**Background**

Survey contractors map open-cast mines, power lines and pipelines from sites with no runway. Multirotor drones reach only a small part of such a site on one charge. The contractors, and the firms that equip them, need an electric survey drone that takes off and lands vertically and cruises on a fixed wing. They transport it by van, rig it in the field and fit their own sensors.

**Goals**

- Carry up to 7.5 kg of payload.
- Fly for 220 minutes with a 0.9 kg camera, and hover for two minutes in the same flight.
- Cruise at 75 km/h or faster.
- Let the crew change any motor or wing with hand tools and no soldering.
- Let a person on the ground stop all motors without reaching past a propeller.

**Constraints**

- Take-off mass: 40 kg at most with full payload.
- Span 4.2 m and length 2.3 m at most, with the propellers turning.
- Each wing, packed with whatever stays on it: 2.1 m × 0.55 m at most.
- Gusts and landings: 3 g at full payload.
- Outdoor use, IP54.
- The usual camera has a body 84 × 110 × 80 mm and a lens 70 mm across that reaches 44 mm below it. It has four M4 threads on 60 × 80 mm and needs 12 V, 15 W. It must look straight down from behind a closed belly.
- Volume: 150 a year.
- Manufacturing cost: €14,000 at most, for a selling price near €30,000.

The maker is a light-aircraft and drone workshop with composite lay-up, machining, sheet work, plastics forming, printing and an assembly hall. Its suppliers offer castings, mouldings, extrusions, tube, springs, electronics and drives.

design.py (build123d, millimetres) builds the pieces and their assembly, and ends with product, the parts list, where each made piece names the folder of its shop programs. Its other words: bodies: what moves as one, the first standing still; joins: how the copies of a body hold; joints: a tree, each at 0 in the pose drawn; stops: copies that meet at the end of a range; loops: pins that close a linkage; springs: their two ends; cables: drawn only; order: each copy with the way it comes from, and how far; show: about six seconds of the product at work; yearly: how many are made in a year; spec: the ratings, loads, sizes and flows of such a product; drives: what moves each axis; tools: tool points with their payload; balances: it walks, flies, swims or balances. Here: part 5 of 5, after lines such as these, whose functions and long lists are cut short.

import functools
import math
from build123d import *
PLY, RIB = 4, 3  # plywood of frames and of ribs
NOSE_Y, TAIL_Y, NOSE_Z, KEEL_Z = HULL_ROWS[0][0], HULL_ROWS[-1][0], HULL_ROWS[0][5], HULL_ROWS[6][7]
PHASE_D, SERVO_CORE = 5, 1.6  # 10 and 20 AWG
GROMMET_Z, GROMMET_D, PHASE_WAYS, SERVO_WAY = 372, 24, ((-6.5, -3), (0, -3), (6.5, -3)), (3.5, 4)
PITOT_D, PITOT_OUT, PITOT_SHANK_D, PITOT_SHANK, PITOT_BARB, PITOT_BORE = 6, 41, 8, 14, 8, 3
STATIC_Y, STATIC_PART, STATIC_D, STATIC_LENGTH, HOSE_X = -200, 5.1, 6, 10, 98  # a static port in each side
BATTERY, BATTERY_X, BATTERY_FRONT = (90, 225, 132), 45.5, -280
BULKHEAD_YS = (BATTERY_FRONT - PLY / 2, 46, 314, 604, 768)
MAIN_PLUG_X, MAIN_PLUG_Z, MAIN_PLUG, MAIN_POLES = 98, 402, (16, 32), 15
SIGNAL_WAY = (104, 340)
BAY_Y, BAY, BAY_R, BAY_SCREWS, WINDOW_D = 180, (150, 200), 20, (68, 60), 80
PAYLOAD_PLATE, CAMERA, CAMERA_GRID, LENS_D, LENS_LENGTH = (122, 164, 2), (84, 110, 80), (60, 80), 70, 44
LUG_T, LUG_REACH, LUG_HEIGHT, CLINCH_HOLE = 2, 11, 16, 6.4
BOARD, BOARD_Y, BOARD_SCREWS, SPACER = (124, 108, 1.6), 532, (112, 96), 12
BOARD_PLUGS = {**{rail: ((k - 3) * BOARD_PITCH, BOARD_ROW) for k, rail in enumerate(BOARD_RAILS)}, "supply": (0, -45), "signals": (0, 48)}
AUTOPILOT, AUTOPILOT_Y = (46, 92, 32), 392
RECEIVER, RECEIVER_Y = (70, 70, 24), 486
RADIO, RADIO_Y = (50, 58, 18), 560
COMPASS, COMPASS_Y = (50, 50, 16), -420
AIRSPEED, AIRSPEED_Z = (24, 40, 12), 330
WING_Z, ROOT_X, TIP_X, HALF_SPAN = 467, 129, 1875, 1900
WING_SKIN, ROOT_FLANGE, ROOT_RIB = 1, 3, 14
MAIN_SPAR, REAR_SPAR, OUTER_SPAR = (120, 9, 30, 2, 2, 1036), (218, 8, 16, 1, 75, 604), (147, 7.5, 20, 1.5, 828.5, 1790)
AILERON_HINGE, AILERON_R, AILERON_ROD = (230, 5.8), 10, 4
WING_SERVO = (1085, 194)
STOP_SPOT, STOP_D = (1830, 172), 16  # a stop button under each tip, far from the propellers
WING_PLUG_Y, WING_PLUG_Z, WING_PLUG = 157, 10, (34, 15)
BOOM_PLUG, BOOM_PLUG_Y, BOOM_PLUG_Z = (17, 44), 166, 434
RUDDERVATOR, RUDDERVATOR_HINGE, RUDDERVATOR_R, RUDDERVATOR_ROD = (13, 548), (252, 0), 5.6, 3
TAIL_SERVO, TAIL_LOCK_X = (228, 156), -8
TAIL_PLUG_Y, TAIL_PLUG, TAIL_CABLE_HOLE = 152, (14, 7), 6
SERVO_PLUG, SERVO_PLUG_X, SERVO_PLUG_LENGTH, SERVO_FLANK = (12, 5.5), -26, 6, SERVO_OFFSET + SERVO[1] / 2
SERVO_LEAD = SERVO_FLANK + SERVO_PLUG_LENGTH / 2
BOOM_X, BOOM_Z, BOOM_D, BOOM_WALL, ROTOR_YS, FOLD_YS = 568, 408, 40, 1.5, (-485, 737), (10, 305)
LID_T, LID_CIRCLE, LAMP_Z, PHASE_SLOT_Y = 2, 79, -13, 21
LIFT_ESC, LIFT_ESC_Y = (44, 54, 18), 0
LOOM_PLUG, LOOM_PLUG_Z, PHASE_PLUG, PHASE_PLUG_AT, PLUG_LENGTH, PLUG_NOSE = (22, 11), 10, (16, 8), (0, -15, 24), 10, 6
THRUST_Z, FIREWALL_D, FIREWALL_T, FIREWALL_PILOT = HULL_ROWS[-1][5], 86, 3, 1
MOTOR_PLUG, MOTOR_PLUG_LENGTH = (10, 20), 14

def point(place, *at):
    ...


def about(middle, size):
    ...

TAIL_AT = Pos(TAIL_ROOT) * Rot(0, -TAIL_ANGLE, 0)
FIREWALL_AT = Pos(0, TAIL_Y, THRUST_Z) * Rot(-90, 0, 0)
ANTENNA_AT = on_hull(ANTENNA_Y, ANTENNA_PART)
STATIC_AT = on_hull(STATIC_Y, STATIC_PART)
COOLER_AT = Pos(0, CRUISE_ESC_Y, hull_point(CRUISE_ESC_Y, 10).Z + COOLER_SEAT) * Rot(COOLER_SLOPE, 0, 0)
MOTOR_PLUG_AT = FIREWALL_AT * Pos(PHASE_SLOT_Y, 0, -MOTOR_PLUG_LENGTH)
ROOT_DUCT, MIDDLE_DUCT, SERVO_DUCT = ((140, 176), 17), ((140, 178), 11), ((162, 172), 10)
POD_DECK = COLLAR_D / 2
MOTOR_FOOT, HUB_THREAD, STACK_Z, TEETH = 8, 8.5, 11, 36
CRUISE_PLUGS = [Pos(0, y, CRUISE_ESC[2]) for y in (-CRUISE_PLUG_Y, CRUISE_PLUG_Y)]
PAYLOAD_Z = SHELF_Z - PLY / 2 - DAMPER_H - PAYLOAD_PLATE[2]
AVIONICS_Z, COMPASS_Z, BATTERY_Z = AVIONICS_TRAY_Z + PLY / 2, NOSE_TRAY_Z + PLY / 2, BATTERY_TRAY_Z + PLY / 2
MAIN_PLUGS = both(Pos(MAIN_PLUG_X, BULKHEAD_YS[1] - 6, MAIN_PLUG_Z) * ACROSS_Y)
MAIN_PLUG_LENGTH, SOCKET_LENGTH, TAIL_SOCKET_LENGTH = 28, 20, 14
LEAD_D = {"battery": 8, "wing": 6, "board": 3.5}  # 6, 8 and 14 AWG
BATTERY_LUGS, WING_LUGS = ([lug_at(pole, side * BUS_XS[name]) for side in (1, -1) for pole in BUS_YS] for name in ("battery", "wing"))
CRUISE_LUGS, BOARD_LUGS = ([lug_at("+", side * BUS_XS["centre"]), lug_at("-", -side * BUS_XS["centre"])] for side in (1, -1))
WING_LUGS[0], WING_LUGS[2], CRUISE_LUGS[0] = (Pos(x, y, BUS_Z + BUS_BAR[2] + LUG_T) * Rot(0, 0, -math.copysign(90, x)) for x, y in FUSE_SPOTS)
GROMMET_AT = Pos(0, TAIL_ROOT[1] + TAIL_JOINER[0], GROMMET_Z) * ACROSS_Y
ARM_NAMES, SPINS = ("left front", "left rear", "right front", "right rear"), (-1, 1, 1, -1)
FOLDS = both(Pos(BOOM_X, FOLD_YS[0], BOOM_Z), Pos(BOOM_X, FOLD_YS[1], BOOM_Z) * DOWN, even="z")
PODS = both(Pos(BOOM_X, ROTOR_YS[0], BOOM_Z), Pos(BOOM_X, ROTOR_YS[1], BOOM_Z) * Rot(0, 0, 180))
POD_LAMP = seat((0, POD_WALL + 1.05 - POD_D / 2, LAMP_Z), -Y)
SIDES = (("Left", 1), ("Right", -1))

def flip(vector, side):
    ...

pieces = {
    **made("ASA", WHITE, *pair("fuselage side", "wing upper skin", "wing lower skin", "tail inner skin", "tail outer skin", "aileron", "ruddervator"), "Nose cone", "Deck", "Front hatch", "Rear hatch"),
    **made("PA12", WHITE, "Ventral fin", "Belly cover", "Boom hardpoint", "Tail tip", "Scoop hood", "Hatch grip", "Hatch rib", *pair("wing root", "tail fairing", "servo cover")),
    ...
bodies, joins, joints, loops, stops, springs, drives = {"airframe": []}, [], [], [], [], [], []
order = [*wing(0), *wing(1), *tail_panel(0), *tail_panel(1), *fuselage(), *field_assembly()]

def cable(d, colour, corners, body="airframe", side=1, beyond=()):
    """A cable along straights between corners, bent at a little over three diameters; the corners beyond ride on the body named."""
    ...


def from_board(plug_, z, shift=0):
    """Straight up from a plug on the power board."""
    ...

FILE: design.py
def from_lug(place, z):
    barrel = point(place, 0, LUG_REACH, LUG_HEIGHT)
    return [barrel, (barrel.X, barrel.Y, z)]


def from_cooler(number, x, rise):
    return [point(COOLER_AT * CRUISE_PLUGS[number], x, 0, PLUG_LENGTH + height) for height in (0, rise)]


def through_grommet(x, z):
    return [point(GROMMET_AT, x, z, reach) for reach in (40, -14)]


POLES = (("red", 1), ("black", -1))
AUTOPILOT_TOP, AUTOPILOT_ENDS = AVIONICS_Z + AUTOPILOT[2], about(AUTOPILOT_Y, AUTOPILOT[1])

def side_harness(k):
    """The cables of one side: battery, wing, both arms and the tail panel."""
    side, top, plug_z = SIDES[k][1], AUTOPILOT_TOP, WING_Z + WING_PLUG_Z
    pack, socket_x, root_x, face_y = BATTERY_FRONT + BATTERY[1], ROOT_X - SOCKET_LENGTH, ROOT_X + ROOT_RIB, MAIN_PLUGS[0].position.Y
    signal_y, boom_top, runs = WING_PLUG_Y - 8, BOOM_PLUG_Z + SOCKET_LENGTH, []
    for n, (colour, way) in enumerate(POLES):
        z, lane, pin_y = MAIN_PLUG_Z + way * MAIN_POLES / 2, 46 + 6 * way, WING_PLUG_Y + 6 + 5 * way
        runs += [(LEAD_D["battery"], colour, [(74, pack, z), (74, pack + 14, z), (MAIN_PLUG_X, face_y - 42, z), (MAIN_PLUG_X, face_y - MAIN_PLUG_LENGTH, z)]),
                 (LEAD_D["battery"], colour, [*from_lug(BATTERY_LUGS[n], z), (MAIN_PLUG_X, 340 + 5 * way, z), (MAIN_PLUG_X, face_y + SOCKET_LENGTH, z)]),
                 (LEAD_D["wing"], colour, [*from_lug(WING_LUGS[n], 451), (lane, 390 + 30 * way, 451), (lane, 260, 451), (lane, pin_y, plug_z), (socket_x, pin_y, plug_z)]),
                 (LEAD_D["wing"], colour, [(root_x, pin_y, plug_z), (BOOM_X, pin_y, plug_z), (BOOM_X, pin_y, boom_top)])]
    servo_z, spar_y, spar_z, lead_y = WING_Z + AILERON_HINGE[1], OUTER_SPAR[0], WING_Z + OUTER_SPAR[1], SERVO_DUCT[0][0] + 5
    plug_end = SERVO_PLUG_X - SERVO_PLUG[0] / 2
    slack = [(650 + 25 * i, lead_y + (6 if i % 2 else -13), servo_z) for i in range(6)]
    port = [point(STATIC_AT, 0, 0, -STATIC_LENGTH - reach) for reach in (0, 18)]
    sensor_y = BULKHEAD_YS[0] - PLY / 2 - AIRSPEED[2]
    runs += [(4, "grey", [(16, 356, top), (16, 356, 452), (26, 300, 452), (26, 260, 452), (26, signal_y, plug_z + 4), (socket_x, signal_y, plug_z + 4)]),
             (3, "orange", [*from_board("left wing", 442), (33, 260, 442), (33, signal_y, plug_z - 4), (socket_x, signal_y, plug_z - 4)]),
             (3, "orange", [*from_board("left tail", 342), (17, 612, 342), (42, 665, 350), (36, 780, 372), *through_grommet(*SERVO_WAY),
                            point(TAIL_AT, -70, TAIL_PLUG_Y, 0), point(TAIL_AT, -TAIL_SOCKET_LENGTH, TAIL_PLUG_Y, 0)]),
             (3, "red", [*from_board("5 V A", 431), (19, 470, 431), (17, 430, 431), (17, 430, top)]),
             (2.5, "grey", [(92, BULKHEAD_YS[2] - 12, 421), (92, 285, 421), (92, 285, 438), (8, 285, 438), (8, 300, 442), (8, 366, 442), (8, 366, top)]),
             (4, "white", [*port, (HOSE_X, STATIC_Y - 45, port[0].Z), (HOSE_X, sensor_y - 20, port[0].Z), (7, sensor_y - 20, AIRSPEED_Z + 14), (7, sensor_y, AIRSPEED_Z + 14)]),
             (3, "grey", [(root_x, signal_y + 2, plug_z - 4), (BOOM_X, signal_y + 2, plug_z - 4), (BOOM_X, signal_y + 2, boom_top)]),
             (2, "grey", [(root_x, spar_y - 3, spar_z), (OUTER_SPAR[5] + 10, spar_y - 3, spar_z), (TIP_X - 20, spar_y, spar_z), (TIP_X + 0.5, spar_y, spar_z)]),
             (2, "grey", [(root_x, spar_y - 1, spar_z + 2), (OUTER_SPAR[5] + 5, spar_y - 1, spar_z + 2), (STOP_SPOT[0] - 20, STOP_SPOT[1], spar_z + 2), (STOP_SPOT[0] - STOP_D / 2, STOP_SPOT[1], spar_z + 2)])]
    to_aileron = [(root_x, signal_y + 2, plug_z + 4), (BOOM_X + 5, signal_y + 2, plug_z + 4), (BOOM_X + 35, lead_y - 6, servo_z), (625, lead_y - 6, servo_z), *slack,
                  (800, lead_y, servo_z), (992, lead_y, servo_z), (1016, WING_SERVO[1] + SERVO_LEAD, servo_z), (WING_SERVO[0] + plug_end, WING_SERVO[1] + SERVO_LEAD, servo_z)]
    to_ruddervator = [(RUDDERVATOR[0] - 1, TAIL_PLUG_Y), *((28 + 20 * i, 172 if i % 2 else 150) for i in range(6)), (148, TAIL_SERVO[1] + SERVO_LEAD), (TAIL_SERVO[0] + plug_end, TAIL_SERVO[1] + SERVO_LEAD)]
    for colour, rise in (("orange", SERVO_CORE), ("red", 0), ("brown", -SERVO_CORE)):
        runs += [(SERVO_CORE, colour, [(x, y, z + rise) for x, y, z in to_aileron]), (SERVO_CORE, colour, [point(TAIL_AT, x, y, rise) for x, y in to_ruddervator])]
    cables = [cable(*run, side=side) for run in runs]
    for n, toward in enumerate((-1, 1)):  # each loom lies in a braided sleeve where it crosses its fold
        fold, pod, arm, drop_y = FOLDS[n], PODS[n], f"{ARM_NAMES[2 * k + n]} arm", BOOM_PLUG_Y + 6 * toward
        plug_y, pin_z = LIFT_ESC_Y + LIFT_ESC[1] / 2 + PLUG_LENGTH, LOOM_PLUG_Z - POD_DECK
        for d, colour, lane in ((5, "red", 5.5), (5, "black", -5.5), (3, "grey", 0)):
            slack = [point(fold, 16 * (-1) ** i if 0 < i < 8 else 0, -30 - 36 * i + 18 * (i > 0) + 18 * (i > 7) - 12 * (i > 0), lane) for i in range(9)]
            cables.append(cable(d, colour, [(BOOM_X + lane, drop_y, BOOM_PLUG_Z - PLUG_LENGTH - 1), (BOOM_X + lane, drop_y, BOOM_Z - 2), (BOOM_X + lane, drop_y + 30 * toward, BOOM_Z - 2),
                                            point(fold, 0, 30, lane)], arm, side, slack + [point(pod, lane, 66, -2), point(pod, lane, 46, pin_z), point(pod, lane, plug_y, pin_z)]))
        start, rise = PHASE_PLUG_AT[1] + PLUG_LENGTH, PHASE_PLUG_AT[2] - POD_DECK
        cables += [cable(3.5, "black", [point(pod, x, start, rise), point(pod, x, PHASE_SLOT_Y, rise), point(pod, x, PHASE_SLOT_Y, POD_DECK + STACK_Z)], arm, side) for x in (-4.2, 0, 4.2)]
        cables.append(cable(1.5, "grey", [point(pod, 0, -LIFT_ESC[1] / 2, LAMP_Z), (pod * POD_LAMP).position], arm, side))
    return cables


def centre_harness():
    top, (front, rear), flank, sensor_y = AUTOPILOT_TOP, AUTOPILOT_ENDS, AUTOPILOT[0] / 2, BULKHEAD_YS[0] - PLY / 2 - AIRSPEED[2]
    camera_y, (way_x, way_z), compass_z = BAY_Y + CAMERA[1] / 2, SIGNAL_WAY, COMPASS_Z + COMPASS[2] / 2

    def to_nose(side):
        return [flip(corner, side) for corner in ((flank, 374, 400), (35, 374, 400), (35, 374, way_z), (way_x, 340, way_z), (way_x, sensor_y, way_z))]

    runs = [(3.5, "red", [*from_board("payload", 362), (0, camera_y, 362)]),
            (3, "grey", [(10, front, 400), (10, front - 14, 400), (10, front - 14, 350), (10, camera_y, 350)]),
            (3, "grey", [*from_board("signals", 331), (-41, BOARD_Y + BOARD_PLUGS["signals"][1], 331), (-41, BOARD_Y + BOARD_PLUGS["signals"][1], 436.5), (-41, 545, 436.5), (-8, 420, 436.5), (-8, 420, top)]),
            (3, "grey", [*to_nose(-1)[:-1], (-way_x, sensor_y - 16, way_z), (0, sensor_y - 16, AIRSPEED_Z + 3), (0, sensor_y, AIRSPEED_Z + 3)]),
            (3, "grey", [*to_nose(1), (80, -325, way_z + 20), (45, -345, compass_z), (0, -365, compass_z), (0, COMPASS_Y + COMPASS[1] / 2, compass_z)]),
            (5, "white", [(0, NOSE_Y + PITOT_SHANK + PITOT_BARB, NOSE_Z), (0, sensor_y, NOSE_Z)]),
            (3, "grey", [(0, rear, 400), (0, RECEIVER_Y - RECEIVER[1] / 2, 400)]),
            (3, "grey", [(0, 425, top), (0, 425, 432), (0, RADIO_Y - 22, 432), (0, RADIO_Y - 22, AVIONICS_Z + RADIO[2])]),
            (3, "black", [(RADIO[0] / 2, 582, 396), (42, 582, 396), (42, 582, 332), (42, 618, 328), point(ANTENNA_AT, 0, 0, -38), point(ANTENNA_AT, 0, 0, -9)]),
            (2.5, "grey", [*from_cooler(0, 0, 80), (7, 640, 436), (7, 420, 436), (7, 420, top)])]
    for n, (colour, way) in enumerate(POLES):
        runs += [(LEAD_D["wing"], colour, [*from_lug(CRUISE_LUGS[n], 355), (10 * way, 630, 355), *reversed(from_cooler(0, 7 * way, 32))]),
                 (LEAD_D["board"], colour, [*from_lug(BOARD_LUGS[n], 344), *([(1, 430, 344)] * n), *reversed(from_board("supply", 344, -2.5 * way))])]
    for i, way in zip((-1, 0, 1), PHASE_WAYS):
        runs += [(PHASE_D, "black", [*from_cooler(1, 6.5 * i, 32), (6.5 * i, 800, 358), *through_grommet(*way),
                                     *(point(MOTOR_PLUG_AT, 0, 5.5 * i, -MOTOR_PLUG_LENGTH - reach) for reach in (30, 0))]),
                 (PHASE_D, "black", [point(FIREWALL_AT, PHASE_SLOT_Y, 5.1 * i, z) for z in (0, FIREWALL_T + STACK_Z)])]
    return [cable(*run) for run in runs]


def flying(lift, push, roll, pitch, seconds):
    return {"move": {**{f"{name} rotor": 360 * lift for name in ARM_NAMES}, "pusher": 360 * push, "left aileron servo": roll, "right aileron servo": -roll,
                     "left ruddervator servo": pitch, "right ruddervator servo": pitch}, "seconds": seconds, "steady": True}


product = {
    "name": "JT-380 VTOL fixed-wing survey drone",
    "yearly": 150,
    "pieces": pieces, "bodies": bodies, "joins": joins, "joints": joints, "loops": loops, "stops": stops, "springs": springs, "drives": drives,
    "tools": [{"on": "Payload plate-1", "at": [0, BAY_Y, PAYLOAD_Z], "payload_kg": 7.5}],
    "balances": True,
    # 44.4 V, two fused packs in parallel: 16 A in cruise, 120 A in hover, 408 A with all five motors at their peak. From each pack a 6 AWG pair runs through
    #   a 250 A anti-spark plug and a current sensor to the bus bars. From these, 8 AWG pairs, each with a 125 A fuse, run to the cruise controller (101 A peak) and through
    #   each wing plug to its boom socket (153 A peak); a 10 AWG pair (77 A peak) and a CAN lead reach each lift controller, and a 14 AWG pair the power board.
    #   Three phases run from each controller to its motor. The controllers sense position from the windings and brake electrically.
    # 5 V A and 5 V B, 5 A each, from the power board to the autopilot, which feeds both GNSS units, radio, air-data and current sensors on their cables.
    # 8.4 V, four rails of 5 A, one for each servo (3.3 A at stall); its lead from the board also carries the autopilot's pulses, and in a wing feeds the tip lamp.
    # 12 V, 5 A, from the power board to the camera; its trigger comes from the autopilot. Each converter limits its current and has a 2 A fuse at its input.
    # Rail leads and signal leads have two to eight cores under one jacket
    # Either stop button grounds the enable line that runs in the CAN leads to all five controllers, which cuts their gate drive without the autopilot.
    #   In flight the radio cuts them; the battery plugs break the supply.
    "cables": side_harness(0) + side_harness(1) + centre_harness(),
    "order": order,
    "show": [flying(0, 0, 22, 28, 0.7), flying(0, 0, -22, -20, 0.9), flying(4, 0, 0, 0, 1.6), flying(8, 4, 0, 10, 1.4), flying(8, 8, 15, -10, 1), flying(8, 11, 0, 0, 0.8)],
    "spec": {"size": [2 * HALF_SPAN, 1800, None], "grams": 27500 + 900,  # take-off mass less the rated payload, plus the camera
             # of 3197 Wh, cruise takes 2642 and two minutes of hover 178, which leaves 12% in reserve
             "volts": 44.4, "watts": 720, "run_hours": 3.67, "ip": 54, "use": "outdoor"},
}
